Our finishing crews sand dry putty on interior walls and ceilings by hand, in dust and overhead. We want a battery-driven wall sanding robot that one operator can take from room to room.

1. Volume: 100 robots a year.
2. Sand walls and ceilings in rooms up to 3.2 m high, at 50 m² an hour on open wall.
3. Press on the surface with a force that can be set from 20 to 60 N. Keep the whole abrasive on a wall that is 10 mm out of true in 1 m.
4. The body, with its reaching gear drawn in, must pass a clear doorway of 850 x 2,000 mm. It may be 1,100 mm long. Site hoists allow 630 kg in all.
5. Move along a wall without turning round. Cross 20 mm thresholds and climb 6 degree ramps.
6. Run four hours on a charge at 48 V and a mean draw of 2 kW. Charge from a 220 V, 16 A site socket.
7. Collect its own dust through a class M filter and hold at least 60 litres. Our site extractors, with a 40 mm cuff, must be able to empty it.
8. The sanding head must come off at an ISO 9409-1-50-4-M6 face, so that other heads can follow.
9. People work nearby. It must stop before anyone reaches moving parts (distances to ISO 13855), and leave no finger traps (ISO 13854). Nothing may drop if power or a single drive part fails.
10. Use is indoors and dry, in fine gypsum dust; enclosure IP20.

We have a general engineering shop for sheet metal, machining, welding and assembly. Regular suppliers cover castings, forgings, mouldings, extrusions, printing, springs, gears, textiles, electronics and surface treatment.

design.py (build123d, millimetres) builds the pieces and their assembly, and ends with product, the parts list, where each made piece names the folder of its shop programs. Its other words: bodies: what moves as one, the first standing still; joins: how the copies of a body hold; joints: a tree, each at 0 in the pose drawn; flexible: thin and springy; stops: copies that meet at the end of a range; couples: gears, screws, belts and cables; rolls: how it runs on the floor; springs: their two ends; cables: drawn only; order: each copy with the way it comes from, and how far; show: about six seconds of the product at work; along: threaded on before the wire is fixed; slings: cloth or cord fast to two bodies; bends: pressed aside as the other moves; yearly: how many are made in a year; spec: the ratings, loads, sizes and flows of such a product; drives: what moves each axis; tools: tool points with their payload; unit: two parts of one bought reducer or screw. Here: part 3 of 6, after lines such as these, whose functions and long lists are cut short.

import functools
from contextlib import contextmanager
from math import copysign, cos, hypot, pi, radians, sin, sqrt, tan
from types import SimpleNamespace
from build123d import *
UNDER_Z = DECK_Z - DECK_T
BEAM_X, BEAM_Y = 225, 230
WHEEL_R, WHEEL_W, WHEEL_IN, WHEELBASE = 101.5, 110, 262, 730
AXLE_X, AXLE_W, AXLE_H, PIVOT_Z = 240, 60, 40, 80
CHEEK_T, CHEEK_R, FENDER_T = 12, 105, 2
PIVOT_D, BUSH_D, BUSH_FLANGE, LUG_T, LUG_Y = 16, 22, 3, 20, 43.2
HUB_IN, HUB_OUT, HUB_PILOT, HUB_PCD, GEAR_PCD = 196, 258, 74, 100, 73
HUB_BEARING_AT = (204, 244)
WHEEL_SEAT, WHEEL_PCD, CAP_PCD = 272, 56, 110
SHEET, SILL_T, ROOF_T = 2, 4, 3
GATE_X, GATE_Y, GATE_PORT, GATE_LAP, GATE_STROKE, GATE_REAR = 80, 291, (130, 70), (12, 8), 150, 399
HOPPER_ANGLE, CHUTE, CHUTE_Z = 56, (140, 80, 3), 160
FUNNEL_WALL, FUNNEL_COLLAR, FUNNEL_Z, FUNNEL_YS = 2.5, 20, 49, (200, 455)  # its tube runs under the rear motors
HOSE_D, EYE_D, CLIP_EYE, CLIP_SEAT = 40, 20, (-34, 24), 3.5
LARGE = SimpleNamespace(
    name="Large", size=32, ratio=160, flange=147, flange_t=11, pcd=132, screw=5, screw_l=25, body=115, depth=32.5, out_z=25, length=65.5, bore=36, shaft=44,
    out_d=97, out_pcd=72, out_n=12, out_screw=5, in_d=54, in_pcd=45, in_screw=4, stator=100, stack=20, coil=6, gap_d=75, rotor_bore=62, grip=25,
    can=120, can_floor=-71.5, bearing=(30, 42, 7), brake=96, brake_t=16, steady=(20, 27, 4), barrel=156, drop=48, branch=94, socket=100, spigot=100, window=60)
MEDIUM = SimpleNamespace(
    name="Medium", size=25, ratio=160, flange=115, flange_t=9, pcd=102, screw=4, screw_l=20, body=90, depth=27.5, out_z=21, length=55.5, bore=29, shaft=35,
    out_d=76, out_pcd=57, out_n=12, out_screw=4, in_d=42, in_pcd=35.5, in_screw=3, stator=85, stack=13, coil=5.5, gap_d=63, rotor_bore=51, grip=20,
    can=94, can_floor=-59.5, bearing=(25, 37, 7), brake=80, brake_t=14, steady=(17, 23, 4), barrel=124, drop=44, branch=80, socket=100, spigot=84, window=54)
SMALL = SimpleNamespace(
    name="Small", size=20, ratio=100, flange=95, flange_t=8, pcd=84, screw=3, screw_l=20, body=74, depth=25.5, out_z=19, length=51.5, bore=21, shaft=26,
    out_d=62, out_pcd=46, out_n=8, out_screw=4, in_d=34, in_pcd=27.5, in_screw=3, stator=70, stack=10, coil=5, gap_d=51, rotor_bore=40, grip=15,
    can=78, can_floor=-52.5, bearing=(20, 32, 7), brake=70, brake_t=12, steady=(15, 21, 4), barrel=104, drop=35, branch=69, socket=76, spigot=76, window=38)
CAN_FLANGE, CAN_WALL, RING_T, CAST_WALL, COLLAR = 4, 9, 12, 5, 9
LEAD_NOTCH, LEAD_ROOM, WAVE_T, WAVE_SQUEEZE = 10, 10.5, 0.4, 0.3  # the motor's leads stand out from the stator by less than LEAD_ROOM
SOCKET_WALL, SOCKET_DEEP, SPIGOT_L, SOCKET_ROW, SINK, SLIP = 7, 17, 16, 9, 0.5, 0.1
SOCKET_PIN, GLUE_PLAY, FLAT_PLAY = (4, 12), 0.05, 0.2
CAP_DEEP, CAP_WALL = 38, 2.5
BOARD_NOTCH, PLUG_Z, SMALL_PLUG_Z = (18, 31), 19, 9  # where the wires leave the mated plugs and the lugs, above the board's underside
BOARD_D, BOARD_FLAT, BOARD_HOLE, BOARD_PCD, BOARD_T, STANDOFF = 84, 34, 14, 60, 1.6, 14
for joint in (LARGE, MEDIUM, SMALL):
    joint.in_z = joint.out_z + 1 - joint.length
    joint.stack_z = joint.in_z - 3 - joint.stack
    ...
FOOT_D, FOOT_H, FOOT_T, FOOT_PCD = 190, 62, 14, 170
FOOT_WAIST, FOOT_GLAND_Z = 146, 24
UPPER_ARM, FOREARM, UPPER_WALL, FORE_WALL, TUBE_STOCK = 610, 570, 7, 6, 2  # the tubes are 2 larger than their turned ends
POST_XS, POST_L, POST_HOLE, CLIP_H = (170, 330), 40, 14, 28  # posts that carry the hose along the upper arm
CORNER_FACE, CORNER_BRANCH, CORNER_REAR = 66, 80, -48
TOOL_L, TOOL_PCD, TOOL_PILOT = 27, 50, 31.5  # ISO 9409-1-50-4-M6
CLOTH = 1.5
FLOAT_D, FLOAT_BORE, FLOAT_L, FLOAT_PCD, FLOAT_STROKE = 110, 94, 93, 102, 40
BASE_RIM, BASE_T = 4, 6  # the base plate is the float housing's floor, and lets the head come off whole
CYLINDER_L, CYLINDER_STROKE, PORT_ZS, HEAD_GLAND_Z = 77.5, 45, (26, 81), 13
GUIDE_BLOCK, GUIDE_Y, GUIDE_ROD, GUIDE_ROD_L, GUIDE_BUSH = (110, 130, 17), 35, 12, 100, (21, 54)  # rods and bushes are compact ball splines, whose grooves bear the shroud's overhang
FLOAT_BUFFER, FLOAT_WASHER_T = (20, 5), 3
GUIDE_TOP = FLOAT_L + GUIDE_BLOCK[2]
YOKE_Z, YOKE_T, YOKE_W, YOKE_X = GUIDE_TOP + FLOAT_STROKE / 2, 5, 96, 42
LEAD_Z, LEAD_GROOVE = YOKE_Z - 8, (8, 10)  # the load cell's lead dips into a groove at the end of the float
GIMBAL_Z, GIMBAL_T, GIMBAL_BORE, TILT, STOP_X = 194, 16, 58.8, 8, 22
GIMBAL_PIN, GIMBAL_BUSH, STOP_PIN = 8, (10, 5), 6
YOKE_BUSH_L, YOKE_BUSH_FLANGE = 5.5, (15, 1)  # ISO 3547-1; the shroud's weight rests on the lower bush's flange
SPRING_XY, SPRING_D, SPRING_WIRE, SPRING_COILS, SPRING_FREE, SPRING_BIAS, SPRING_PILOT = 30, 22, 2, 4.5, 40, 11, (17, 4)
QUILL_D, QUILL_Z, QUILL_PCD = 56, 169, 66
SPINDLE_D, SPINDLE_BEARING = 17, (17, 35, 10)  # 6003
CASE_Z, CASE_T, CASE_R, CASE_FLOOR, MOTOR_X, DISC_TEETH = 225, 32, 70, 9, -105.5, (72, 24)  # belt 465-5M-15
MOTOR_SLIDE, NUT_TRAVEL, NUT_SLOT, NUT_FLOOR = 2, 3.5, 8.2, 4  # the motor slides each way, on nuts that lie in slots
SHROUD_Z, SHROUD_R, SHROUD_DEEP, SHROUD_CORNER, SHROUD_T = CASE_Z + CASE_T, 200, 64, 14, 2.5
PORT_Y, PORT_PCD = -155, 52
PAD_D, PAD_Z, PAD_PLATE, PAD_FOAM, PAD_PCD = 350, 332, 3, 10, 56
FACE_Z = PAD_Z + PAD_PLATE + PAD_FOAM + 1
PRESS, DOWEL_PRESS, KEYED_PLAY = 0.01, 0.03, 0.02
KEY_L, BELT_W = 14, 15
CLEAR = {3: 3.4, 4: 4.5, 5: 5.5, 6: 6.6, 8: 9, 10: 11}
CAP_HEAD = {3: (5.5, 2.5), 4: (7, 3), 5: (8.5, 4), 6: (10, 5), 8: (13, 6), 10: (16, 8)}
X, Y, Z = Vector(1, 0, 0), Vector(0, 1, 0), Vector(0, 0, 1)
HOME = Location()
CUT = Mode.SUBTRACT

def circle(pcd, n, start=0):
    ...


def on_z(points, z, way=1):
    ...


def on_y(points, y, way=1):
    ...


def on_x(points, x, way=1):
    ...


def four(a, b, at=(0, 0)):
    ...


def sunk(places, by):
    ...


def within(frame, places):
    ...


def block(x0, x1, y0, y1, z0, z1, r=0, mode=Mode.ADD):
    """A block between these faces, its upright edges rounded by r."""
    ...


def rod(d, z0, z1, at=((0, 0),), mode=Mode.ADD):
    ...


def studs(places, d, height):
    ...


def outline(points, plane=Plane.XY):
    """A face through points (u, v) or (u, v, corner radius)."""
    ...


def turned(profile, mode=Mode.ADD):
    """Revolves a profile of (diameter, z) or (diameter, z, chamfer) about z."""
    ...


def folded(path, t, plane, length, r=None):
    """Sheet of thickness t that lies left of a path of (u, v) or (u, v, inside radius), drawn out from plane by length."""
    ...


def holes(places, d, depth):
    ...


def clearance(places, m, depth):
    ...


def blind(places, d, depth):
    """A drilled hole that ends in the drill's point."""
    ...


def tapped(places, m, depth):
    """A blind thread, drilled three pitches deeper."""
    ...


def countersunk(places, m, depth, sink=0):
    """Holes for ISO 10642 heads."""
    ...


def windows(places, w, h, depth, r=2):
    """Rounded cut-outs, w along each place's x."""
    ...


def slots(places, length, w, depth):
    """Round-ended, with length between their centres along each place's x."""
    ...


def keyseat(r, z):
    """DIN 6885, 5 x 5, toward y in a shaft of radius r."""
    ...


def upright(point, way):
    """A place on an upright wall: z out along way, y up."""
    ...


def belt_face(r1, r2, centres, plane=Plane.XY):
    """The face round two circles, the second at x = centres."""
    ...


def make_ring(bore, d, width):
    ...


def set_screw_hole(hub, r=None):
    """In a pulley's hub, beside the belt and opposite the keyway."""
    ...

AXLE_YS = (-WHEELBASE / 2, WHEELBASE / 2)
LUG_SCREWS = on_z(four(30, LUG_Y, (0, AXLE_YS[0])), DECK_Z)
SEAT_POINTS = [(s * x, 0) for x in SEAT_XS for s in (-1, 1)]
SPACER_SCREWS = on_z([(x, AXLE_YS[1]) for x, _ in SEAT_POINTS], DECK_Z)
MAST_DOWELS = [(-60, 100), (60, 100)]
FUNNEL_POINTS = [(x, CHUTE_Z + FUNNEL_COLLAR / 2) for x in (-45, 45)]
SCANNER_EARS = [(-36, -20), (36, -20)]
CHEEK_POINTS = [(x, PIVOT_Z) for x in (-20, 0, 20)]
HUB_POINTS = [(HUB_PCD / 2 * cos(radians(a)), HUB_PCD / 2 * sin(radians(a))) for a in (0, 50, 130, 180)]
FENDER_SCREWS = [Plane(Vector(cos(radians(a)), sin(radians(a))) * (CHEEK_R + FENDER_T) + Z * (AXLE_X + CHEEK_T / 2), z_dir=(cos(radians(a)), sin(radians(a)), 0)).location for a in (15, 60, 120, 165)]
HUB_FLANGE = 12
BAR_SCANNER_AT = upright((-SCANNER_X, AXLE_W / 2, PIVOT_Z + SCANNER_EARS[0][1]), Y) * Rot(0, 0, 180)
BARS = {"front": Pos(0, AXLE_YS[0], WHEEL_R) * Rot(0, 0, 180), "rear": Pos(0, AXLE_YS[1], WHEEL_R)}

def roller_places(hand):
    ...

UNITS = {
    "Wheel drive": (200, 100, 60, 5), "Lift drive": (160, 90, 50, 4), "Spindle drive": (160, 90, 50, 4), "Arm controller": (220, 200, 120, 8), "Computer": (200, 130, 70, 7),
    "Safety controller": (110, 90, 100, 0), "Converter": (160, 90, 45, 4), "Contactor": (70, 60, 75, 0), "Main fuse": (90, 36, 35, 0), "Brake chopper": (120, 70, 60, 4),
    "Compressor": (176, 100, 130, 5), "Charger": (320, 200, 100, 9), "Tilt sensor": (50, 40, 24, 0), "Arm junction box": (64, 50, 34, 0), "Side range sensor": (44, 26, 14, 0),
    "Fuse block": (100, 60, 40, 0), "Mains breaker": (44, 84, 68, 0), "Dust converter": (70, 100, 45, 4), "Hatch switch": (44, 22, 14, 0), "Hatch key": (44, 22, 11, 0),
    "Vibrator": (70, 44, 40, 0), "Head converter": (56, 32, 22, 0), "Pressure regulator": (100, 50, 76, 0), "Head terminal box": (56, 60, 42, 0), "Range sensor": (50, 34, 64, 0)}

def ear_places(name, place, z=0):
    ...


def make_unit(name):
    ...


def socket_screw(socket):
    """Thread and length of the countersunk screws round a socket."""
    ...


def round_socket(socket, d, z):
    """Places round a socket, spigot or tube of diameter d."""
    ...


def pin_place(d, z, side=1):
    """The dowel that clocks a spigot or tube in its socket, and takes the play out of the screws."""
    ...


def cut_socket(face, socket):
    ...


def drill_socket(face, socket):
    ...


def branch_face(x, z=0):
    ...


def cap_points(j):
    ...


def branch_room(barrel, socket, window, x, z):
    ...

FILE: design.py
def corner_body(stock=0):
    neck = MEDIUM.spigot + 2 * SOCKET_WALL
    with BuildPart() as body:
        turned([(0, CORNER_REAR - stock), (MEDIUM.barrel, CORNER_REAR - stock), (MEDIUM.barrel, CORNER_FACE - 18), (neck, CORNER_FACE - 16), (neck, CORNER_FACE + stock), (0, CORNER_FACE + stock)])
        studs([branch_face(0)], SMALL.socket + 2 * SOCKET_WALL, CORNER_BRANCH + stock)
        fillet(body.edges().filter_by(GeomType.BSPLINE), 2)
    return body.part


def corner_room(reach=1):
    inside, rear = MEDIUM.barrel - 2 * CAST_WALL, MEDIUM.barrel - 18
    with BuildPart() as room:
        turned([(0, CORNER_REAR - reach), (rear, CORNER_REAR - reach), (rear, CORNER_REAR + RING_T), (inside, CORNER_REAR + RING_T + 4), (inside, CORNER_FACE - 24, 2),
                (MEDIUM.spigot - 6, CORNER_FACE - 24), (MEDIUM.spigot - 6, CORNER_FACE + reach), (0, CORNER_FACE + reach)])
        add(branch_room(MEDIUM.barrel, SMALL.socket, MEDIUM.window, CORNER_BRANCH + reach, 0))
    return room.part


def make_elbow_corner():
    with BuildPart() as corner:
        add(corner_body())
        add(corner_room(), mode=CUT)
        cut_socket(Pos(0, 0, CORNER_FACE), MEDIUM.spigot)
        cut_socket(branch_face(CORNER_BRANCH), SMALL.socket)
        tapped(on_z(cap_points(MEDIUM), CORNER_REAR, -1), 3, 8)
    return corner.part


def cap_room(j):
    """The bosses run down to the floor, and keep the screws' wells shut off from the joint."""
    r = j.barrel / 2 - CAP_WALL
    with BuildPart() as room:
        revolve(outline([(0, CAP_WALL - CAP_DEEP), (r, CAP_WALL - CAP_DEEP, 12 - CAP_WALL), (r, 0), (0, 0)], Plane.XZ), Axis.Z)
        rod(9.4, -CAP_DEEP, 0, cap_points(j), CUT)
    return room.part


def make_cap(j):
    """Its rim lies on z = 0."""
    r = j.barrel / 2
    with BuildPart() as cap:
        revolve(outline([(0, -CAP_DEEP), (r, -CAP_DEEP, 12), (r, 0), (0, 0)], Plane.XZ), Axis.Z)
        add(cap_room(j), mode=CUT)
        rod(6, -CAP_DEEP, -5, cap_points(j), CUT)
        clearance(on_z(cap_points(j), 0), 3, 5)
    return cap.part


def make_motor_can(j):
    """The reducer locates the rotor, so the rear bearing's outer ring slides in a plain bore."""
    seat = j.bearing[1] + KEYED_PLAY
    with BuildPart() as can:
        turned([(j.body + 0.02, 0, 0.5), (j.flange, 0, 0.3), (j.flange, -CAN_FLANGE, 0.3), (j.can, -CAN_FLANGE), (j.can, -j.depth - 3), (j.stator + 6, -j.depth - 5), (j.stator + 6, j.brake_z, 1),
                (seat, j.brake_z, 0.3), (seat, j.can_floor, 0.5), (j.stator - 4, j.can_floor), (j.stator - 4, j.stack_z),
                (j.stator + 0.04, j.stack_z), (j.stator + 0.04, -j.depth - 0.5, 0.5), (j.body + 0.02, -j.depth - 0.5)])
        clearance(on_z(circle(j.pcd, 12, 15), 0), j.screw, CAN_FLANGE)
        holes(on_z(circle(j.brake - 10, 3), j.can_floor), 3, CAN_WALL)
        holes(on_y([(0, j.can_floor + 4)], j.stator / 2 + 3), 7.5, 6)  # for the motor's leads
    return can.part


def make_wave_spring(j):
    """Three waves between the brake and the bearing's outer ring, which they press with about 100 N; the middle of that gap lies on z = 0."""
    rise, out = (CAN_WALL - j.bearing[2] + WAVE_SQUEEZE - WAVE_T) / 2, j.bearing[1] - 0.6
    rims = [Edge.make_spline([Vector(x, y, rise * cos(k * pi / 4) - WAVE_T / 2) for k, (x, y) in enumerate(circle(d, 24))], periodic=True) for d in (out - 5, out)]
    with BuildPart() as spring:
        add(Solid.extrude(Face.make_surface_from_curves(*rims), Z * WAVE_T))
    return spring.part


def rotor_blank(j):
    """As turned. The bearing in its bore steadies the cable tube."""
    journal, seat, end = j.bearing[0] + PRESS, j.rotor_bore - 0.04, j.ring_z - 5
    shoulder = min(j.bearing[0] + 3, j.in_pcd - CAP_HEAD[j.in_screw][0] - 0.4)
    bore, (_, steady, width) = j.tube + 1.4, j.steady
    with BuildPart() as shaft:
        turned([(steady + 0.6, j.in_z), (j.in_d + 0.02, j.in_z), (j.in_d + 0.02, j.in_z + 4, 0.5), (j.rotor_bore + 4, j.in_z + 4, 0.3), (j.rotor_bore + 4, j.in_z - 3), (seat, j.in_z - 3),
                (seat, j.in_z - j.grip, 0.5), (shoulder, j.in_z - j.grip), (shoulder, j.can_floor), (journal, j.can_floor), (journal, j.ring_z - 1), (j.flats, j.ring_z - 1), (j.flats, end, 0.3), (bore, end),
                (bore, j.steady_z - 0.5), (steady - 2, j.steady_z - 0.5), (steady - 2, j.steady_z), (steady - PRESS, j.steady_z), (steady - PRESS, j.steady_z + width), (steady + 0.6, j.steady_z + width + 1)])
        clearance(on_z(circle(j.in_pcd, 6), j.in_z), j.in_screw, j.grip)
    return shaft.part


def make_rotor_shaft(j):
    """Two flats carry the brake's torque."""
    with BuildPart() as shaft:
        add(rotor_blank(j))
        for s in (-1, 1):
            block(-20, 20, *sorted((s * j.flats / 2, s * 20)), j.ring_z - 1, j.brake_z - 0.5, mode=CUT)
    return shaft.part


def make_output_flange(j):
    collar, top, under = j.spigot + 2 * SOCKET_WALL, j.face_z + SPIGOT_L, j.out_z - 0.8
    with BuildPart() as flange:
        turned([(j.tube + 1, j.out_z + 2), (j.shaft + 2, j.out_z + 2), (j.shaft + 2, j.out_z), (j.out_d + 0.04, j.out_z), (j.out_d + 0.04, under, 0.3), (j.land, under, 0.5), (j.land, j.mouth_z + 1),
                (collar, j.mouth_z + 1, 0.3), (collar, j.face_z, 0.3), (j.spigot, j.face_z), (j.spigot, top, 1), (j.spigot - 16, top, 0.5), (j.spigot - 16, j.face_z), (j.tube + 1, j.face_z, 0.5)])
        clearance(on_z(circle(j.out_pcd, j.out_n), j.face_z), j.out_screw, COLLAR)
        holes(round_socket(j.spigot, j.spigot, j.face_z + SOCKET_ROW), socket_screw(j.spigot)[0], 8.5)
        holes(pin_place(j.spigot, j.face_z + SOCKET_ROW, -1), SOCKET_PIN[0] + KEYED_PLAY, 8.5)
    return flange.part


def make_cable_tube(j):
    """Pressed into the output flange up to its collar; the far end runs in the steady bearing and carries the output encoder's ring."""
    bore, journal, seat, ring = j.tube - 3, j.tube - KEYED_PLAY, j.tube + 1 + DOWEL_PRESS, j.ring_z - 6.5
    with BuildPart() as tube:
        turned([(bore, ring - 4), (j.tube - 1, ring - 4, 0.2), (j.tube - 1, ring), (journal, ring), (journal, j.out_z + 1), (seat, j.out_z + 3), (seat, j.face_z), (j.tube + 3.5, j.face_z),
                (j.tube + 3.5, j.face_z + 2, 0.3), (bore, j.face_z + 2)])
    return tube.part


def make_reducer_housing(j):
    with BuildPart() as case:
        turned([(j.shaft + 0.9, -j.depth), (j.body, -j.depth, 0.8), (j.body, 0), (j.flange, 0), (j.flange, j.flange_t), (j.body, j.flange_t), (j.body, j.out_z - 1, 0.8),
                (j.out_d + 0.9, j.out_z - 1), (j.out_d + 0.9, 2), (j.shaft + 0.9, 2)])
        holes(on_z(circle(j.pcd, 12, 15), j.flange_t), j.screw + 0.5, j.flange_t)
    return case.part


def make_reducer_output(j):
    with BuildPart() as disc:
        turned([(j.shaft + 0.9, 2.3), (j.out_d, 2.3, 0.5), (j.out_d, j.out_z, 0.3), (j.shaft + 0.9, j.out_z)])
        holes(on_z(circle(j.out_pcd, j.out_n), j.out_z), j.out_screw, 1.5 * j.out_screw)
    return disc.part


def make_reducer_input(j):
    with BuildPart() as shaft:
        turned([(j.bore, j.in_z), (j.in_d, j.in_z), (j.in_d, -j.depth - 0.4), (j.shaft, -j.depth - 0.4), (j.shaft, j.out_z + 1, 0.5), (j.bore, j.out_z + 1)])
        holes(on_z(circle(j.in_pcd, 6), j.in_z, -1), j.in_screw, 6)
    return shaft.part


def make_stator(j):
    """The lamination stack with its potted windings."""
    top, out, inner = j.stack_z + j.stack, j.stator - 5.5, j.gap_d + 2
    with BuildPart() as stator:
        turned([(j.gap_d, j.stack_z), (inner, j.stack_z), (inner, j.stack_z - j.coil, 1), (out, j.stack_z - j.coil, 1), (out, j.stack_z), (j.stator, j.stack_z), (j.stator, top),
                (out, top), (out, top + j.coil, 1), (inner, top + j.coil, 1), (inner, top), (j.gap_d, top)])
    return stator.part


def make_rotor(j):
    with BuildPart() as rotor:
        turned([(j.rotor_bore, j.stack_z), (j.gap_d - 1.2, j.stack_z), (j.gap_d - 1.2, j.stack_z + j.stack), (j.rotor_bore, j.stack_z + j.stack)])
    return rotor.part


def reader_points(j):
    return [(s * 4, j.bearing[0] / 2 + 9.5) for s in (-1, 1)]


def make_brake_body(j):
    hub, z = j.bearing[0] + 6.4, j.brake_z
    with BuildPart() as body:
        turned([(hub, z), (j.brake, z), (j.brake, j.ring_z, 0.5), (hub, j.ring_z), (hub, z - 5.1), (j.brake - 17, z - 5.1), (j.brake - 17, z - 1.9), (hub, z - 1.9)])
        clearance(on_z(circle(j.brake - 10, 3), z), 3, j.brake_t)
        holes(on_z(circle(BOARD_PCD, 3, 60) + reader_points(j), j.ring_z, -1), 3, 6)
    return body.part


def make_brake_disc(j):
    """Its hub has a bore with two flats."""
    bore, z, end = j.bearing[0] + 0.04, j.brake_z, j.ring_z - 1
    with BuildPart() as disc:
        turned([(0, z - 0.5), (bore + 6, z - 0.5), (bore + 6, z - 2), (j.brake - 18, z - 2), (j.brake - 18, z - 5), (bore + 6, z - 5), (bore + 6, end), (0, end)])
        with BuildSketch(Plane.XY.offset(end)):
            Circle(bore / 2)
            Rectangle(bore, j.flats + FLAT_PLAY, mode=Mode.INTERSECT)
        extrude(amount=z - end, mode=CUT)
    return disc.part


def make_motor_ring(j):
    return make_ring(j.flats + 0.04, j.bearing[0] + 10, 4)


def make_output_ring(j):
    return make_ring(j.tube - 1 + 0.04, j.bearing[0] + 10, 4)

def make_encoder_reader():
    with BuildPart() as reader:
        block(-8, 8, -4, 4, 0, 11, 1)
        clearance(on_z([(-4, 0), (4, 0)], 11), 3, 11)
        holes(on_z([(-4, 0), (4, 0)], 11), 6, 4)
    return reader.part


def make_joint_seal(j):
    """As moulded: the lip is stretched on the flange, and the rim squeezed in the housing."""
    lip, out = j.land - 0.8, j.flange + 1.4
    with BuildPart() as seal:
        turned([(lip, 0), (lip + 2, 0), (lip + 5, 3.5), (out - 3, 3.5), (out - 3, 0), (out, 0), (out, 5), (lip + 3, 5), (lip, 1.5)])
    return seal.part


def make_drive_board():
    with BuildPart() as board:
        rod(BOARD_D, 0, BOARD_T)
        block(BOARD_FLAT, BOARD_D, -BOARD_D, BOARD_D, 0, BOARD_T, mode=CUT)
        block(-BOARD_NOTCH[0] / 2, BOARD_NOTCH[0] / 2, -BOARD_D, -BOARD_NOTCH[1], 0, BOARD_T, 1, mode=CUT)
        rod(BOARD_HOLE, 0, BOARD_T, mode=CUT)
        holes(on_z(circle(BOARD_PCD, 3, 60), BOARD_T), 3.2, BOARD_T)
    return board.part


# ---------------------------------------------------------------- arm links
FOOT_GLAND = upright((0, -FOOT_WAIST / 2, FOOT_GLAND_Z), -Y)
UPPER_R, FORE_R = (LARGE.socket + TUBE_STOCK) / 2, (SMALL.socket + TUBE_STOCK) / 2


def make_arm_foot():
    socket, neck = LARGE.spigot + SLIP, LARGE.spigot + 2 * SOCKET_WALL
    with BuildPart() as foot:
        turned([(FOOT_D, 0, 1), (FOOT_D, FOOT_T, 1), (FOOT_WAIST, FOOT_T), (FOOT_WAIST, 36), (neck, 43), (neck, FOOT_H, 0.5), (socket, FOOT_H, 0.5), (socket, FOOT_H - SOCKET_DEEP),
                (90, FOOT_H - SOCKET_DEEP), (90, 32), (124, 32), (124, 0)])
        clearance(on_z(circle(FOOT_PCD, 4, 45), FOOT_T), 10, FOOT_T)
        holes(on_z(circle(FOOT_PCD, 2), FOOT_T), 8.1, FOOT_T)
        holes([FOOT_GLAND], 12, 12)
        drill_socket(Pos(0, 0, FOOT_H), LARGE.spigot)
    return foot.part


def make_link_tube(socket, wall, length):
    """Its ends are turned to the sockets, in which they are bonded, pinned and screwed."""
    d, end, row, turn = socket + TUBE_STOCK, socket + SLIP - GLUE_PLAY, SOCKET_DEEP - SOCKET_ROW, SOCKET_DEEP + 0.5
    with BuildPart() as tube:
        turned([(d - 2 * wall, 0), (end, 0, 1), (end, turn), (d, turn), (d, length - turn), (end, length - turn), (end, length, 1), (d - 2 * wall, length)])
        for z in (row, length - row):
            holes(round_socket(socket, end, z), socket_screw(socket)[0], wall + 0.5)
            holes(pin_place(end, z), SOCKET_PIN[0] + KEYED_PLAY, wall + 0.5)
    return tube.part


def make_upper_tube():
    with BuildPart() as tube:
        add(make_link_tube(LARGE.socket, UPPER_WALL, UPPER_ARM - LARGE.branch - MEDIUM.branch + 2 * SOCKET_DEEP))
        holes(on_x([(0, x - LARGE.branch + SOCKET_DEEP) for x in POST_XS], -UPPER_R, -1), 5, UPPER_WALL + 0.5)
    return tube.part


def make_forearm_tube():
    return make_link_tube(SMALL.socket, FORE_WALL, FOREARM - CORNER_BRANCH - SMALL.branch + 2 * SOCKET_DEEP)


def make_tool_flange():
    """ISO 9409-1-50-4-M6; the tool's face lies on z = 0."""
    socket, d = SMALL.spigot + SLIP, SMALL.spigot + 2 * SOCKET_WALL
    with BuildPart() as flange:
        turned([(20, SOCKET_DEEP - TOOL_L), (socket, SOCKET_DEEP - TOOL_L), (socket, -TOOL_L, 0.5), (d, -TOOL_L, 0.5), (d, -5, 2), (63, -5), (63, 0, 0.5), (TOOL_PILOT, 0, 0.5), (TOOL_PILOT, -6), (20, -6)])
        holes(on_z(circle(TOOL_PCD, 4, 45), 0), 6, TOOL_L - SOCKET_DEEP)
        holes(on_z(circle(TOOL_PCD, 1), 0), 6 - DOWEL_PRESS, TOOL_L - SOCKET_DEEP)  # dowel
        drill_socket(Pos(0, 0, -TOOL_L) * Rot(180, 0, 0), SMALL.spigot)
    return flange.part


HOSE_OFF, CLAMP_EYE = 67, circle(108, 1, 140)[0]


def make_hose_clamp():
    """The hose can slide in it; the eye takes the motor cable and the air tubes."""
    with BuildPart() as clamp:
        with BuildSketch():
            Circle(FORE_R + 4)
            with Locations((44, 0), (-46, 0)):
                Rectangle(16, 14)
            for at, d in (((HOSE_OFF, 0), HOSE_D + 2), (CLAMP_EYE, EYE_D)):
                with Locations(at):
                    Circle(d / 2 + 3)
                    Circle(d / 2, mode=CUT)
            Circle(FORE_R, mode=CUT)
        extrude(amount=8, both=True)
    return clamp.part


# Sleeves: rows of the inside (x along the link, y0 to y1 along the joint's axis, half width, fullness, depth of the folds), and the y between which they are trimmed
SHOULDER_SLEEVE = SimpleNamespace(trim=(-200, 95), closed=(False, True), wave=62, rows=[
    (-92, -90, 112, 90, 2.3, 0), (-60, -96, 130, 97, 2.5, 2), (0, -102, 142, 106, 2.6, 2.5), (45, -100, 134, 104, 2.5, 2), (78, -91, 108, 93, 2.3, 0.5), (90, -82, 88, 83, 2.1, 0), (98, -71, 72, 71, 2, 0)])
UPPER_SLEEVE = SimpleNamespace(trim=(-72, 200), closed=(True, True), wave=78, rows=[
    (-94, -112, 90, 46, 3.4, 0), (-66, -122, 108, 74, 3.8, 0.5), (-30, -126, 114, 92, 3.8, 2), (20, -126, 114, 96, 3.8, 2.5), (70, -108, 106, 90, 3.4, 3), (150, -65, 80, 72, 2.4, 3),
    (230, -64, 78, 72, 2.2, 4.5), (320, -64, 84, 76, 2.2, 4.5), (385, -60, 74, 68, 2.1, 2), (425, -51, 51, 51, 2, 0), (445, -51, 51, 51, 2, 0), (490, -64, 82, 72, 2.3, 1.5), (550, -122, 116, 94, 2.8, 3),
    (610, -140, 128, 104, 3, 3), (660, -136, 120, 90, 3, 2), (702, -118, 90, 50, 2.8, 0)])
FORE_SLEEVE = SimpleNamespace(trim=(-200, 65), closed=(True, False), wave=58, rows=[
    (-88, -70, 118, 46, 2.9, 0), (-50, -94, 134, 82, 3.2, 1.5), (0, -98, 138, 96, 3.2, 2.5), (55, -94, 122, 88, 3, 3), (125, -76, 60, 62, 2.3, 3), (175, -62, 52, 50, 2.1, 3),
    (215, -39, 39, 39, 2, 0), (235, -39, 39, 39, 2, 0), (256, -50, 42, 44, 2, 1.5)])
UPPER_WAIST, FORE_WAIST = 435, 225


def sleeve_row(rows, x):
    """The row at x, on curves through the given ones that never overshoot them."""
    rates = [[(v - u) / (b[0] - a[0]) for u, v in zip(a, b)] for a, b in zip(rows, rows[1:])]
    slopes = [rates[0], *([2 * p * q / (p + q) if p * q > 0 else 0 for p, q in zip(a, b)] for a, b in zip(rates, rates[1:])), rates[-1]]
    k = max([0] + [i for i, row in enumerate(rows[:-1]) if row[0] <= x])
    h = rows[k + 1][0] - rows[k][0]
    t = (x - rows[k][0]) / h
    return [(1 + 2 * t) * (1 - t) ** 2 * a + t * (1 - t) ** 2 * h * p + t * t * (3 - 2 * t) * b + t * t * (t - 1) * h * q for a, b, p, q in zip(rows[k], rows[k + 1], slopes[k], slopes[k + 1])]


def sleeve_point(sleeve, x, turn):
    _, y0, y1, half, n, fold = sleeve_row(sleeve.rows, x)
    c, s = cos(turn), sin(turn)
    r = (abs(c) ** n + abs(s) ** n) ** (-1 / n)
    ripple = fold * sin(2 * pi * x / sleeve.wave + 2.6 * sin(turn + x / 170) + 1.2 * cos(2 * turn)) * abs(s) ** 2
    return Vector(x, (y0 + y1) / 2 + c * (r * (y1 - y0) / 2 + ripple), s * (r * half + ripple))


SLEEVES = {"shoulder": SHOULDER_SLEEVE, "upper": UPPER_SLEEVE, "fore": FORE_SLEEVE}


def sleeve_section(sleeve, x, side, out):
    """Points on half a section, grown by out, with a skirt that passes the seam."""
    points, skirt = [], side * (2 * out - 12)
    for k in range(21):
        turn = side * pi * k / 20
        normal = (sleeve_point(sleeve, x, turn + 0.01) - sleeve_point(sleeve, x, turn - 0.01)).cross(sleeve_point(sleeve, x + 0.5, turn) - sleeve_point(sleeve, x - 0.5, turn)).normalized()
        across = Vector(0, normal.Y, normal.Z)
        points.append(sleeve_point(sleeve, x, turn) + across * (out / across.length ** 2))
    return [Vector(x, points[0].Y, skirt), *points, Vector(x, points[-1].Y, skirt)]


@functools.cache
def sleeve_form(name, side, out):
    """The solid under one half of a sleeve: its inside, or grown by out."""
    sleeve = SLEEVES[name]
    start, end = [out if closed else 3 - out for closed in sleeve.closed]
    first, last = sleeve.rows[0][0] - start, sleeve.rows[-1][0] + end
    count = round((sleeve.rows[-1][0] - sleeve.rows[0][0]) / 7)
    skin = Face.make_surface_from_array_of_points([sleeve_section(sleeve, first + (last - first) * i / count, side, out) for i in range(count + 1)], 0.05, min_deg=3, max_deg=3)
    edges = skin.edges().sort_by(lambda edge: edge.bounding_box().size.X)
    ends, seams = edges[:2], edges[2:]
    chords = [Edge.make_line(edge @ 0, edge @ 1) for edge in ends]
    return Solid(Shell([skin, Face(Wire([*seams, *chords])), *(Face(Wire(pair)) for pair in zip(ends, chords))])).fix()


def make_sleeve(name, side):
    sleeve = SLEEVES[name]
    first, last = sleeve.rows[0][0] - 9 * sleeve.closed[0], sleeve.rows[-1][0] + 9 * sleeve.closed[1]
    with BuildPart() as panel:
        add(sleeve_form(name, side, CLOTH))
        add(sleeve_form(name, side, 0), mode=CUT)
        block(first, last, *sleeve.trim, *sorted((0, side * 200)), mode=Mode.INTERSECT)
        if sleeve is UPPER_SLEEVE and side < 0:
            rod(POST_HOLE, -200, 0, [(x, 0) for x in POST_XS], CUT)
    return panel.part


def make_sleeve_strap(d):
    with BuildPart() as strap:
        turned([(d + 2 * CLOTH, -4), (d + 2 * CLOTH + 3.6, -4), (d + 2 * CLOTH + 3.6, 4), (d + 2 * CLOTH, 4)])
    return strap.part


# ---------------------------------------------------------------- head
GUIDE_POINTS = [(0, -GUIDE_Y), (0, GUIDE_Y)]
SHELF_POINTS = [(s * 40, FLOAT_L + GUIDE_BLOCK[2] / 2) for s in (-1, 1)]
SHELF_T = 5
SHELF_BEND, SHELF_NOSE, SENSOR_TILT = 120, 50, 45  # the range sensor looks past the shroud at the wall
SHELF_UNITS = {"Pressure regulator": Pos(0, 85, SHELF_T) * Rot(0, 0, 90), "Head terminal box": Pos(0, 56, SHELF_T) * Rot(0, 0, -90),
               "Range sensor": Pos(0, SHELF_BEND) * Rot(SENSOR_TILT, 0, 0) * Pos(0, 29, SHELF_T)}
CONVERTER_AT = Plane((GUIDE_BLOCK[0] / 2, 0, FLOAT_L + GUIDE_BLOCK[2] / 2), x_dir=Y, z_dir=X).location
YOKE_FLOOR = YOKE_Z + YOKE_T
SHROUD_POINTS = [*(circle(2 * CASE_R - 8, 1, angle)[0] for angle in (0, 100, 260)), (MOTOR_X - 33, 0)]
MOTOR_POINTS = [(MOTOR_X + x, y) for x, y in circle(90, 4, 45)]
PAD_HOLES = circle(150, 8) + circle(270, 12, 15)
HUB_Z, HUB_SEAT, HUB_WASHER = 294, 14, (20, 2)
PULLEY_Z, SPINDLE_HUB, MOTOR_HUB = CASE_Z + 20, (24, 11), (27, 7)
CLIP_Z = PULLEY_Z + BELT_W / 2 + 1.5
SPRING_FITTED = QUILL_Z - 4 - YOKE_FLOOR
HEAD_GLAND = upright((FLOAT_D / 2, 0, HEAD_GLAND_Z), X)
AIR_PORTS = on_x([(0, z) for z in PORT_ZS], -20, -1)


def yoke_sides(x, y):
    """Two places that face outward on either side of the gimbal."""
    return on_y([(x, GIMBAL_Z)], y) + on_y([(x, GIMBAL_Z)], -y, -1)


def quill_sides(x):
    return on_x([(0, GIMBAL_Z)], x) + on_x([(0, GIMBAL_Z)], -x, -1)


def make_base_plate():
    """It sits on the tool flange, and its step centres the float housing."""
    step_d = FLOAT_BORE - 0.04
    with BuildPart() as plate:
        turned([(20, -4), (TOOL_PILOT - 0.04, -4, 0.5), (TOOL_PILOT - 0.04, 0), (FLOAT_D, 0, 0.3), (FLOAT_D, BASE_RIM), (step_d, BASE_RIM), (step_d, BASE_T, 0.3), (20, BASE_T)])
        clearance(on_z(circle(TOOL_PCD, 4, 45), BASE_T), 6, BASE_T)
        holes(on_z(circle(TOOL_PCD, 1), BASE_T), 6.1, BASE_T)
        clearance(on_z(circle(FLOAT_PCD, 4, 45), 0, -1), 4, BASE_RIM)
    return plate.part


def make_float_housing():
    with BuildPart() as housing:
        turned([(FLOAT_BORE, BASE_RIM, 0.5), (FLOAT_D, BASE_RIM, 0.3), (FLOAT_D, FLOAT_L, 0.5), (FLOAT_BORE, FLOAT_L, 0.5)])
        tapped(on_z(circle(FLOAT_PCD, 4, 45), FLOAT_L) + on_z(circle(FLOAT_PCD, 4, 45), BASE_RIM, -1), 4, 11)
        holes(on_x([(0, z) for z in PORT_ZS], -FLOAT_D / 2, -1), 9, 9)  # for the air tubes
        holes([HEAD_GLAND], 12, 9)
    return housing.part


def make_guide_block():
    w, h, t = GUIDE_BLOCK
    with BuildPart() as guide:
        block(-w / 2, w / 2, -h / 2, h / 2, FLOAT_L, GUIDE_TOP, 8)
        rod(27, FLOAT_L, GUIDE_TOP, mode=CUT)
        block(0, w / 2, -LEAD_GROOVE[0] / 2, LEAD_GROOVE[0] / 2, GUIDE_TOP - LEAD_GROOVE[1], GUIDE_TOP, mode=CUT)
        tapped(ear_places("Head converter", CONVERTER_AT), 4, 8)
        holes(on_z(GUIDE_POINTS, GUIDE_TOP), GUIDE_BUSH[0], t)
        for points, m, head in ((circle(FLOAT_PCD, 4, 45), 4, 8), (four(14, 14), 5, 9.5)):
            clearance(on_z(points, GUIDE_TOP), m, t)
            holes(on_z(points, GUIDE_TOP), head, 6)
        tapped(on_y(SHELF_POINTS, h / 2) + on_y(SHELF_POINTS, -h / 2, -1), 5, 9)
    return guide.part


def make_cylinder_barrel():
    with BuildPart() as barrel:
        block(-20, 20, -20, 20, FLOAT_L - CYLINDER_L, FLOAT_L, 3)
        rod(25, FLOAT_L - 20 - CYLINDER_STROKE, FLOAT_L - 8, mode=CUT)
        rod(12.1, FLOAT_L - 8, FLOAT_L, mode=CUT)
        holes(on_z(four(14, 14), FLOAT_L), 5, 10)
        holes(AIR_PORTS, 5, 5)
    return barrel.part


def make_cylinder_rod():
    low, top = FLOAT_L - 20 - CYLINDER_STROKE / 2, YOKE_Z - 14
    with BuildPart() as ram:
        turned([(0, low), (24.9, low), (24.9, low + 12), (12, low + 12), (12, top), (6, top), (6, top - 10), (0, top - 10)])
    return ram.part


def make_load_cell():
    with BuildPart() as cell:
        turned([(0, -22), (6, -22), (6, -14), (24, -14, 0.5), (24, 0, 0.5), (6, 0), (6, -9), (0, -9)])
    return cell.part


def make_guide_rod():
    with BuildPart() as shaft:
        turned([(0, 12 - GUIDE_ROD_L), (5, 12 - GUIDE_ROD_L), (5, -GUIDE_ROD_L, 0.4), (GUIDE_ROD, -GUIDE_ROD_L, 0.5), (GUIDE_ROD, 0, 0.5), (6, 0), (6, -14), (0, -14)])
        rod(2.5, -GUIDE_ROD_L, 0, circle(GUIDE_ROD + 1, 2, 90), CUT)  # ball grooves
    return shaft.part


def make_float_washer():
    with BuildPart() as washer:
        rod(FLOAT_BUFFER[0], -FLOAT_WASHER_T, 0)
        countersunk(on_z([(0, 0)], -FLOAT_WASHER_T, -1), 5, FLOAT_WASHER_T)
    return washer.part


def drill_shelf(*units):
    """A shelf's y runs along the head."""
    clearance(on_z(SHELF_POINTS, SHELF_T), 5, SHELF_T)
    for name in units:
        holes(ear_places(name, SHELF_UNITS[name]), 4, SHELF_T)


def make_sensor_shelf():
    tilt = radians(SENSOR_TILT)
    with BuildPart() as shelf:
        folded([(14, 0), (SHELF_BEND, 0), (SHELF_BEND + SHELF_NOSE * cos(tilt), SHELF_NOSE * sin(tilt))], SHELF_T, Plane.YZ.offset(-48), 96, 7)
        drill_shelf("Head terminal box", "Range sensor")
    return shelf.part


def make_valve_shelf():
    with BuildPart() as shelf:
        block(-48, 48, 14, 150, 0, SHELF_T, 6)
        drill_shelf("Pressure regulator")
    return shelf.part


def make_range_sensor():
    """It looks along its y."""
    _, w, h, _ = UNITS["Range sensor"]
    with BuildPart() as sensor:
        add(make_unit("Range sensor"))
        windows([upright((0, w / 2, h - 20), Y)], 30, 18, 1.5, 4)
    return sensor.part


def make_yoke():
    out, tip = YOKE_W / 2 + YOKE_T, GIMBAL_Z + 14
    with BuildPart() as yoke:
        folded([(-out, tip), (-out, YOKE_Z), (out, YOKE_Z), (out, tip)], YOKE_T, Plane.YZ.offset(-YOKE_X), 2 * YOKE_X, 7)
        clearance(on_z([(0, 0), *GUIDE_POINTS], YOKE_FLOOR), 6, YOKE_T)
        holes(on_z(four(SPRING_XY, SPRING_XY), YOKE_FLOOR), 5, YOKE_T)
        holes(yoke_sides(0, out), GIMBAL_BUSH[0], YOKE_T)
        holes(yoke_sides(STOP_X, out), 12.1, YOKE_T)  # the stop pins swing in here
    return yoke.part


def make_yoke_bush():
    """Its flange seats on z = 0. The bore is the one that it has once it is pressed in."""
    bore, d, (flange, t) = GIMBAL_PIN + 0.05, GIMBAL_BUSH[0] + 0.08, YOKE_BUSH_FLANGE
    with BuildPart() as bush:
        turned([(bore, -t), (flange, -t), (flange, 0), (d, 0), (d, YOKE_BUSH_L - t, 0.5), (bore, YOKE_BUSH_L - t)])
    return bush.part


def make_gimbal_ring():
    half, down = YOKE_W / 2 - YOKE_BUSH_FLANGE[1] - 0.5, Pos(0, 0, -GIMBAL_Z)
    with BuildPart() as ring:
        block(-42, 42, -half, half, -GIMBAL_T / 2, GIMBAL_T / 2, 14)
        rod(GIMBAL_BORE, -GIMBAL_T / 2, GIMBAL_T / 2, mode=CUT)
        holes(within(down, yoke_sides(0, half)), GIMBAL_PIN - DOWEL_PRESS, half - 28)
        holes(within(down, quill_sides(42)), GIMBAL_PIN - DOWEL_PRESS, 14)
        blind(within(down, yoke_sides(STOP_X, half)), STOP_PIN - DOWEL_PRESS, half - 30)
    return ring.part


def make_quill():
    seat, width = SPINDLE_BEARING[1] - PRESS, SPINDLE_BEARING[2]
    with BuildPart() as quill:
        turned([(seat, QUILL_Z, 0.5), (QUILL_D, QUILL_Z, 0.5), (QUILL_D, CASE_Z - 6), (76, CASE_Z - 6, 0.5), (76, CASE_Z, 0.5), (42, CASE_Z), (42, CASE_Z + 3, 0.5), (seat, CASE_Z + 3, 0.5),
                (seat, CASE_Z - width), (29, CASE_Z - width), (29, QUILL_Z + 4 + width), (seat, QUILL_Z + 4 + width)])
        holes(quill_sides(QUILL_D / 2), GIMBAL_BUSH[0], 10)
        clearance(on_z(circle(QUILL_PCD, 4, 45), CASE_Z), 4, 6)
        tapped(on_z(circle(46, 4), QUILL_Z, -1), 4, 8)
    return quill.part


def make_spring_plate():
    with BuildPart() as plate:
        block(-41, 41, -41, 41, -4, 0, 11)
        clearance(on_z(circle(46, 4), 0), 4, 4)
        holes(on_z(four(SPRING_XY, SPRING_XY), 0), 5, 4)
    return plate.part


def make_gimbal_spring():
    return make_ring(SPRING_D - 2 * SPRING_WIRE, SPRING_D, SPRING_FITTED)


SPINDLE_KEYS = [(SPINDLE_D / 2, PULLEY_Z - 4), (HUB_SEAT / 2, HUB_Z + 9)]


def make_spindle():
    """The pad's hub is drawn against a steel washer on the shoulder. Its thrust goes through the circlip and the pulley's hub to the front bearing."""
    d, seat, shoulder, end = SPINDLE_D + PRESS, HUB_SEAT - KEYED_PLAY, HUB_Z - HUB_WASHER[1], PAD_Z - 1
    with BuildPart() as spindle:
        turned([(0, QUILL_Z + 1), (21, QUILL_Z + 1, 0.5), (21, QUILL_Z + 4), (d, QUILL_Z + 4), (d, CLIP_Z), (16.2, CLIP_Z), (16.2, CLIP_Z + 1.1), (d, CLIP_Z + 1.1),
                (d, shoulder, 0.2), (seat, shoulder), (seat, end, 0.5), (0, end)])
        for r, z in SPINDLE_KEYS:
            keyseat(r, z)
        tapped(on_z([(0, 0)], end), 6, 12)
    return spindle.part


def make_drive_case():
    with BuildPart() as case:
        extrude(belt_face(CASE_R, 40, -MOTOR_X, Plane((0, 0, CASE_Z), x_dir=-X, z_dir=Z)), CASE_T)
        block(MOTOR_X - 42, MOTOR_X + 42, -42, 42, CASE_Z, SHROUD_Z, 8)
        fillet([e for e in case.edges().filter_by(Axis.Z) if e.is_interior], 12)
        extrude(belt_face(CASE_R - 8, 25, -MOTOR_X, Plane((0, 0, CASE_Z + CASE_FLOOR), x_dir=-X, z_dir=Z)), CASE_T, mode=CUT)
        rod(42.1, CASE_Z, SHROUD_Z, mode=CUT)
        slots([Pos(MOTOR_X, 0, CASE_Z + 3.2)], 2 * MOTOR_SLIDE, 70.1, 3.2)  # the motor slides here to tension the belt
        rod(45, CASE_Z, SHROUD_Z, [(MOTOR_X, 0)], CUT)
        holes(on_z(circle(QUILL_PCD, 4, 45), CASE_Z, -1), 4, CASE_FLOOR)
        slots([Pos(*p, CASE_Z + NUT_FLOOR) for p in MOTOR_POINTS], 2 * MOTOR_SLIDE, CLEAR[5], NUT_FLOOR)
        slots([Pos(*p, SHROUD_Z) for p in MOTOR_POINTS], 2 * NUT_TRAVEL, NUT_SLOT, CASE_T - NUT_FLOOR)
        tapped(on_z(SHROUD_POINTS, SHROUD_Z), 4, 9)
    return case.part


def make_shroud():
    r, floor, rim = SHROUD_R, SHROUD_Z + SHROUD_T, SHROUD_Z + SHROUD_DEEP
    with BuildPart() as shroud:
        revolve(outline([(10, SHROUD_Z), (r, SHROUD_Z, SHROUD_CORNER), (r, rim), (r - SHROUD_T, rim), (r - SHROUD_T, floor, SHROUD_CORNER - SHROUD_T), (10, floor)], Plane.XZ), Axis.Z)
        holes(on_z([(0, PORT_Y)], floor), HOSE_D - 4, SHROUD_T)
        clearance(on_z(SHROUD_POINTS, floor) + within(Pos(0, PORT_Y), on_z(circle(PORT_PCD, 3, 90), floor)), 4, SHROUD_T)
    return shroud.part


def make_v_ring():
    """It is stretched on the spindle, and its lip is bent against the shroud's floor at z = 0."""
    with BuildPart() as seal:
        turned([(16, 1.5), (19, 1.5), (23, -0.5), (24, 0.2), (20.5, 2.2), (22, 2.4), (22, 5), (16, 5)])
    return seal.part


def make_hose_port():
    with BuildPart() as port:
        turned([(HOSE_D - 4, -40), (HOSE_D, -40, 0.8), (HOSE_D, -5), (62, -5, 0.5), (62, 0), (HOSE_D - 4, 0)])
        holes(on_z(circle(PORT_PCD, 3, 90), 0), 4, 5)
    return port.part


def make_hose_cuff():
    with BuildPart() as cuff:
        turned([(HOSE_D + 1, -75), (HOSE_D + 7, -75, 1), (HOSE_D + 7, -34), (HOSE_D + 13, -32), (HOSE_D + 13, -18), (HOSE_D + 7, -16), (HOSE_D + 7, -10), (HOSE_D - 1, -10), (HOSE_D - 1, -40), (HOSE_D + 1, -41)])
    return cuff.part


def make_shroud_band():
    with BuildPart() as band:
        turned([(2 * SHROUD_R, 0), (2 * SHROUD_R + 14, 0, 3), (2 * SHROUD_R + 14, 26, 3), (2 * SHROUD_R, 26)])
    return band.part


def make_brush_ring():
    d, rim = 2 * SHROUD_R, SHROUD_Z + SHROUD_DEEP
    with BuildPart() as brush:
        turned([(d, rim - 8), (d + 14, rim - 8, 1), (d + 14, rim + 4), (d + 12, FACE_Z), (d + 2, FACE_Z), (d, rim + 4)])
    return brush.part


def make_pad_hub():
    with BuildPart() as hub:
        turned([(HUB_SEAT, HUB_Z, 0.3), (32, HUB_Z, 1), (32, PAD_Z - 8), (70, PAD_Z - 8, 0.5), (70, PAD_Z, 0.5), (30, PAD_Z), (30, PAD_Z + 2, 0.5), (HUB_SEAT, PAD_Z + 2)])
        block(-2.5, 2.5, 0, HUB_SEAT / 2 + 2.3, HUB_Z, PAD_Z + 2, mode=CUT)
        holes(on_z(circle(PAD_PCD, 4, 45), PAD_Z), 5, 8)
    return hub.part


def make_pad_disc(t, bore):
    with BuildPart() as disc:
        rod(PAD_D, 0, t)
        rod(bore, 0, t, mode=CUT)
        rod(20, 0, t, PAD_HOLES, CUT)
    return disc.part


def make_pad_plate():
    with BuildPart() as plate:
        add(make_pad_disc(PAD_PLATE, 30.3))
        clearance(on_z(circle(PAD_PCD, 4, 45), PAD_PLATE), 5, PAD_PLATE)
    return plate.part


def make_pad_foam():
    return make_pad_disc(PAD_FOAM, 72)


# ---------------------------------------------------------------- where each copy sits, what it moves with, and the order of assembly
PLACES, BODIES, JOINS, GROUPS, STEPS = {}, {"chassis": []}, [], [], [[]]


def way_of(place, local=Z):
    return (place * Pos(local)).position - place.position


def listed(v):
    return [round(c, 6) + 0.0 for c in v]


def copy_of(name, place, body):
    PLACES.setdefault(name, []).append(place)
    BODIES.setdefault(body, []).append(f"{name}-{len(PLACES[name])}")
    return BODIES[body][-1]


def step(copies, way, travel, **how):
    STEPS[-1].append({"put": copies, **({"from": listed(way), "travel": travel} if STEPS[-1] and not how else how)})


def put(name, place=HOME, body="chassis", way=Z, travel=100, **how):
    """One copy, which comes from way."""
    copy = copy_of(name, place, body)
    step([copy], way, travel, **how)
    return copy


def put_all(parts, way=Z, travel=100):
    """The parts of one unit, or copies that don't touch, as (name, place, body)."""
    copies = [copy_of(*part) for part in parts]
    step(copies, way, travel)
    return copies


def come_by(*moves, **how):
    """The last step takes several moves, listed from its place outward."""
    STEPS[-1][-1] = {"put": STEPS[-1][-1]["put"], "path": [listed(move) for move in moves], **how}


def by_way(name, places, body):
    ways = {}
    for place in places:
        ways.setdefault(tuple(listed(way_of(place))), []).append((name, place, body))
    return ways.items()


def fasten(kind, m, length, places, body="chassis", travel=0, beside=None, aside=None, lock=True):
    """Screws; those that come the same way go in together, from beside if the straight way is short. The robot shakes, so all but those of covers and boards get medium thread lock."""
    for way, parts in by_way(f"{kind} screw M{m}x{length}" + ", thread lock" * lock, places, body):
        put_all(parts, way, travel or length + 4)
        if beside:
            come_by(Vector(way) * (travel or length + 2), beside)
        if aside:
            STEPS[-1][-1]["aside"] = aside


def join(kind, first, *others):
    JOINS.extend([first, other, kind] for other in others)


def clinch(sheet, m, places, t):
    """Self-clinching nuts in the back of a sheet."""
    for way, parts in by_way(f"Clinch nut M{m}", [p * Rot(180, 0, 0) for p in sunk(places, t)], "chassis"):
        join("press", sheet, *put_all(parts, way, 6))


def guard(name, place, sheet):
    """A grommet or edge trim."""
    join("snap", put(name, place, way=way_of(place), travel=24), sheet)


def pulley(name, place, body, way, hub, bore):
    """On its key, with a set screw in the hub."""
    put(name, place, body, way, 45)
    fasten("Set", 4, 5, within(place, set_screw_hole(hub, bore / 2 + 5)), body, 20)


@contextmanager
def group(name, way=Z, travel=200):
    STEPS.append([])
    yield
    GROUPS.append({"group": name, "steps": STEPS.pop()})
    step(["@" + name], way, travel)


def bearing(name, place, fixed, turning, way, travel=60):
    return put_all([(name + " outer ring", place, fixed), (name + " inner ring", place, turning)], way, travel)


def mount(name, place, body="chassis", travel=40, length=8):
    copy = put(name, place, body, way_of(place), travel)
    fasten("Cap", 4, length, ear_places(name, place, 3), body)
    return copy


def panel_device(name, place, wall, body="chassis"):
    put(name, place, body, way_of(place), 60)
    put("Panel nut", place * Pos(0, 0, -wall), body, -way_of(place), 45)


def lay_deck():
    deck = put("Deck plate")
    for s in (-1, 1):
        join("weld", deck, put("Long beam", Pos(s * BEAM_X, 0, UNDER_Z) * Rot(0, 0, 90), way=-Z))  # MIG, stitched
    for s in (-1, 1):
        join("weld", put("Cross beam", Pos(0, s * BEAM_Y, UNDER_Z), way=-Z), deck)
    join("weld", put("Chute", Pos(GATE_X, GATE_Y), way=-Z), deck)
    join("press", deck, *put_all([("Mast dowel", Pos(x, y, UNDER_Z), "chassis") for x, y in MAST_DOWELS], Z, 30))


WHEELS = {}


def lay_wheel(name, frame, axle, hand):
    out = way_of(frame)
    put("Axle cheek", frame, axle, out)
    fasten("Cap", 8, 25, within(frame, on_z(CHEEK_POINTS, AXLE_X + CHEEK_T)), axle)
    with group(name + " hub", -Z, 120):
        hub = put("Hub housing", frame, axle)
        rings = [bearing("Hub bearing", frame * Pos(0, 0, z), axle, name, out * s) for z, s in zip(HUB_BEARING_AT, (-1, 1))]
        shaft = put("Wheel shaft", frame, name, out)
        for outer, inner in rings:
            join("press", outer, hub)
            join("press", inner, shaft)
        join("snap", put("Hub circlip", frame * Pos(0, 0, HUB_BEARING_AT[0] - 1.5), name, -out, 20), shaft)
        motor = put_all([("Wheel gearmotor", frame, axle), ("Wheel gearmotor shaft", frame, name)], -out, 60)  # keyed
        fasten("Cap", 5, 16, within(frame, on_z(circle(GEAR_PCD, 4), HUB_IN - 8, -1)), axle, 210)
    for points, s in ((HUB_POINTS[:2], 1), (HUB_POINTS[2:], -1)):
        fasten("Cap", 8, 22, within(frame, on_z(points, AXLE_X - HUB_FLANGE, -1)), axle, beside=way_of(frame, X) * 100 * s)
    side = "Left-hand" if hand < 0 else "Right-hand"
    wheel = put_all([(side + " wheel", frame, name), *((side + " roller", frame * p, name) for p in roller_places(hand))], out, 60)
    fasten("Cap", 8, 22, within(frame, on_z(circle(WHEEL_PCD, 6), WHEEL_SEAT + 12)), name)
    put("Hub cap", frame * Pos(0, 0, WHEEL_IN + WHEEL_W), name, out, 20)
    fasten("Button", 4, 8, within(frame, on_z(circle(CAP_PCD, 4, 22.5), WHEEL_IN + WHEEL_W + SHEET)), name)
    put("Fender", frame, axle, Z, 130)
    fasten("Button", 4, 8, within(frame, FENDER_SCREWS), axle)
    WHEELS[name] = SimpleNamespace(on=axle, at=frame.position, motor=motor, rollers=wheel[1:], frame=frame)


def lay_scanner(name, place, screw, body="chassis"):
    put(name, place, body, way_of(place), 40)
    fasten("Cap", 4, screw, within(place, on_z(SCANNER_EARS, 3)), body)


def lay_axles():
    for end, y, axle in (("front", AXLE_YS[0], "front axle"), ("rear", AXLE_YS[1], "chassis")):
        middle = Pos(0, y, WHEEL_R)
        with group(end + " axle", -Z, 150):
            bar = put("Axle bar", BARS[end], axle)
            for side, s in (("left", -1), ("right", 1)):
                lay_wheel(f"{end} {side} wheel", middle * upright((0, 0, 0), X * s), axle, s * int(copysign(1, y)))
            seats = [middle * Pos(x, 0, PIVOT_Z + AXLE_H / 2) for x, _ in SEAT_POINTS]
            if end == "rear":
                continue
            put_all([("Axle buffer", p, axle) for p in seats[2:]], Z, 20)
            pivot = middle * upright((0, 0, PIVOT_Z), -Y)
            for s in (-1, 1):
                join("press", put("Pivot bush", middle * upright((0, s * AXLE_W / 2, PIVOT_Z), Y * s), axle, Y * s, 40), bar)
            put_all([("Pivot lug", pivot * Pos(0, 0, s * LUG_Y), "chassis") for s in (-1, 1)], Z, 60)
            pin = put("Pivot pin", pivot, way=Y, travel=130)
            join("snap", put("Pivot circlip", pivot * Pos(0, 0, LUG_Y + LUG_T / 2 + 0.15), way=-Y, travel=20), pin)
    put_all([("Axle spacer", p, "chassis") for p in seats], Y, 120)
    fasten("Countersunk", 10, 25, LUG_SCREWS)
    fasten("Countersunk", 10, 70, SPACER_SCREWS)
    for end, axle in (("front", "front axle"), ("rear", "chassis")):
        lay_scanner("Safety scanner", BARS[end] * BAR_SCANNER_AT, 10, axle)
    put("Dust funnel", Pos(GATE_X, GATE_Y))
    come_by(-Z * (FUNNEL_COLLAR + 1), -Y * 200)
    fasten("Button", 4, 8, within(Pos(GATE_X, GATE_Y), on_y(FUNNEL_POINTS, -CHUTE[1] / 2 - 0.3 - FUNNEL_WALL, -1)))
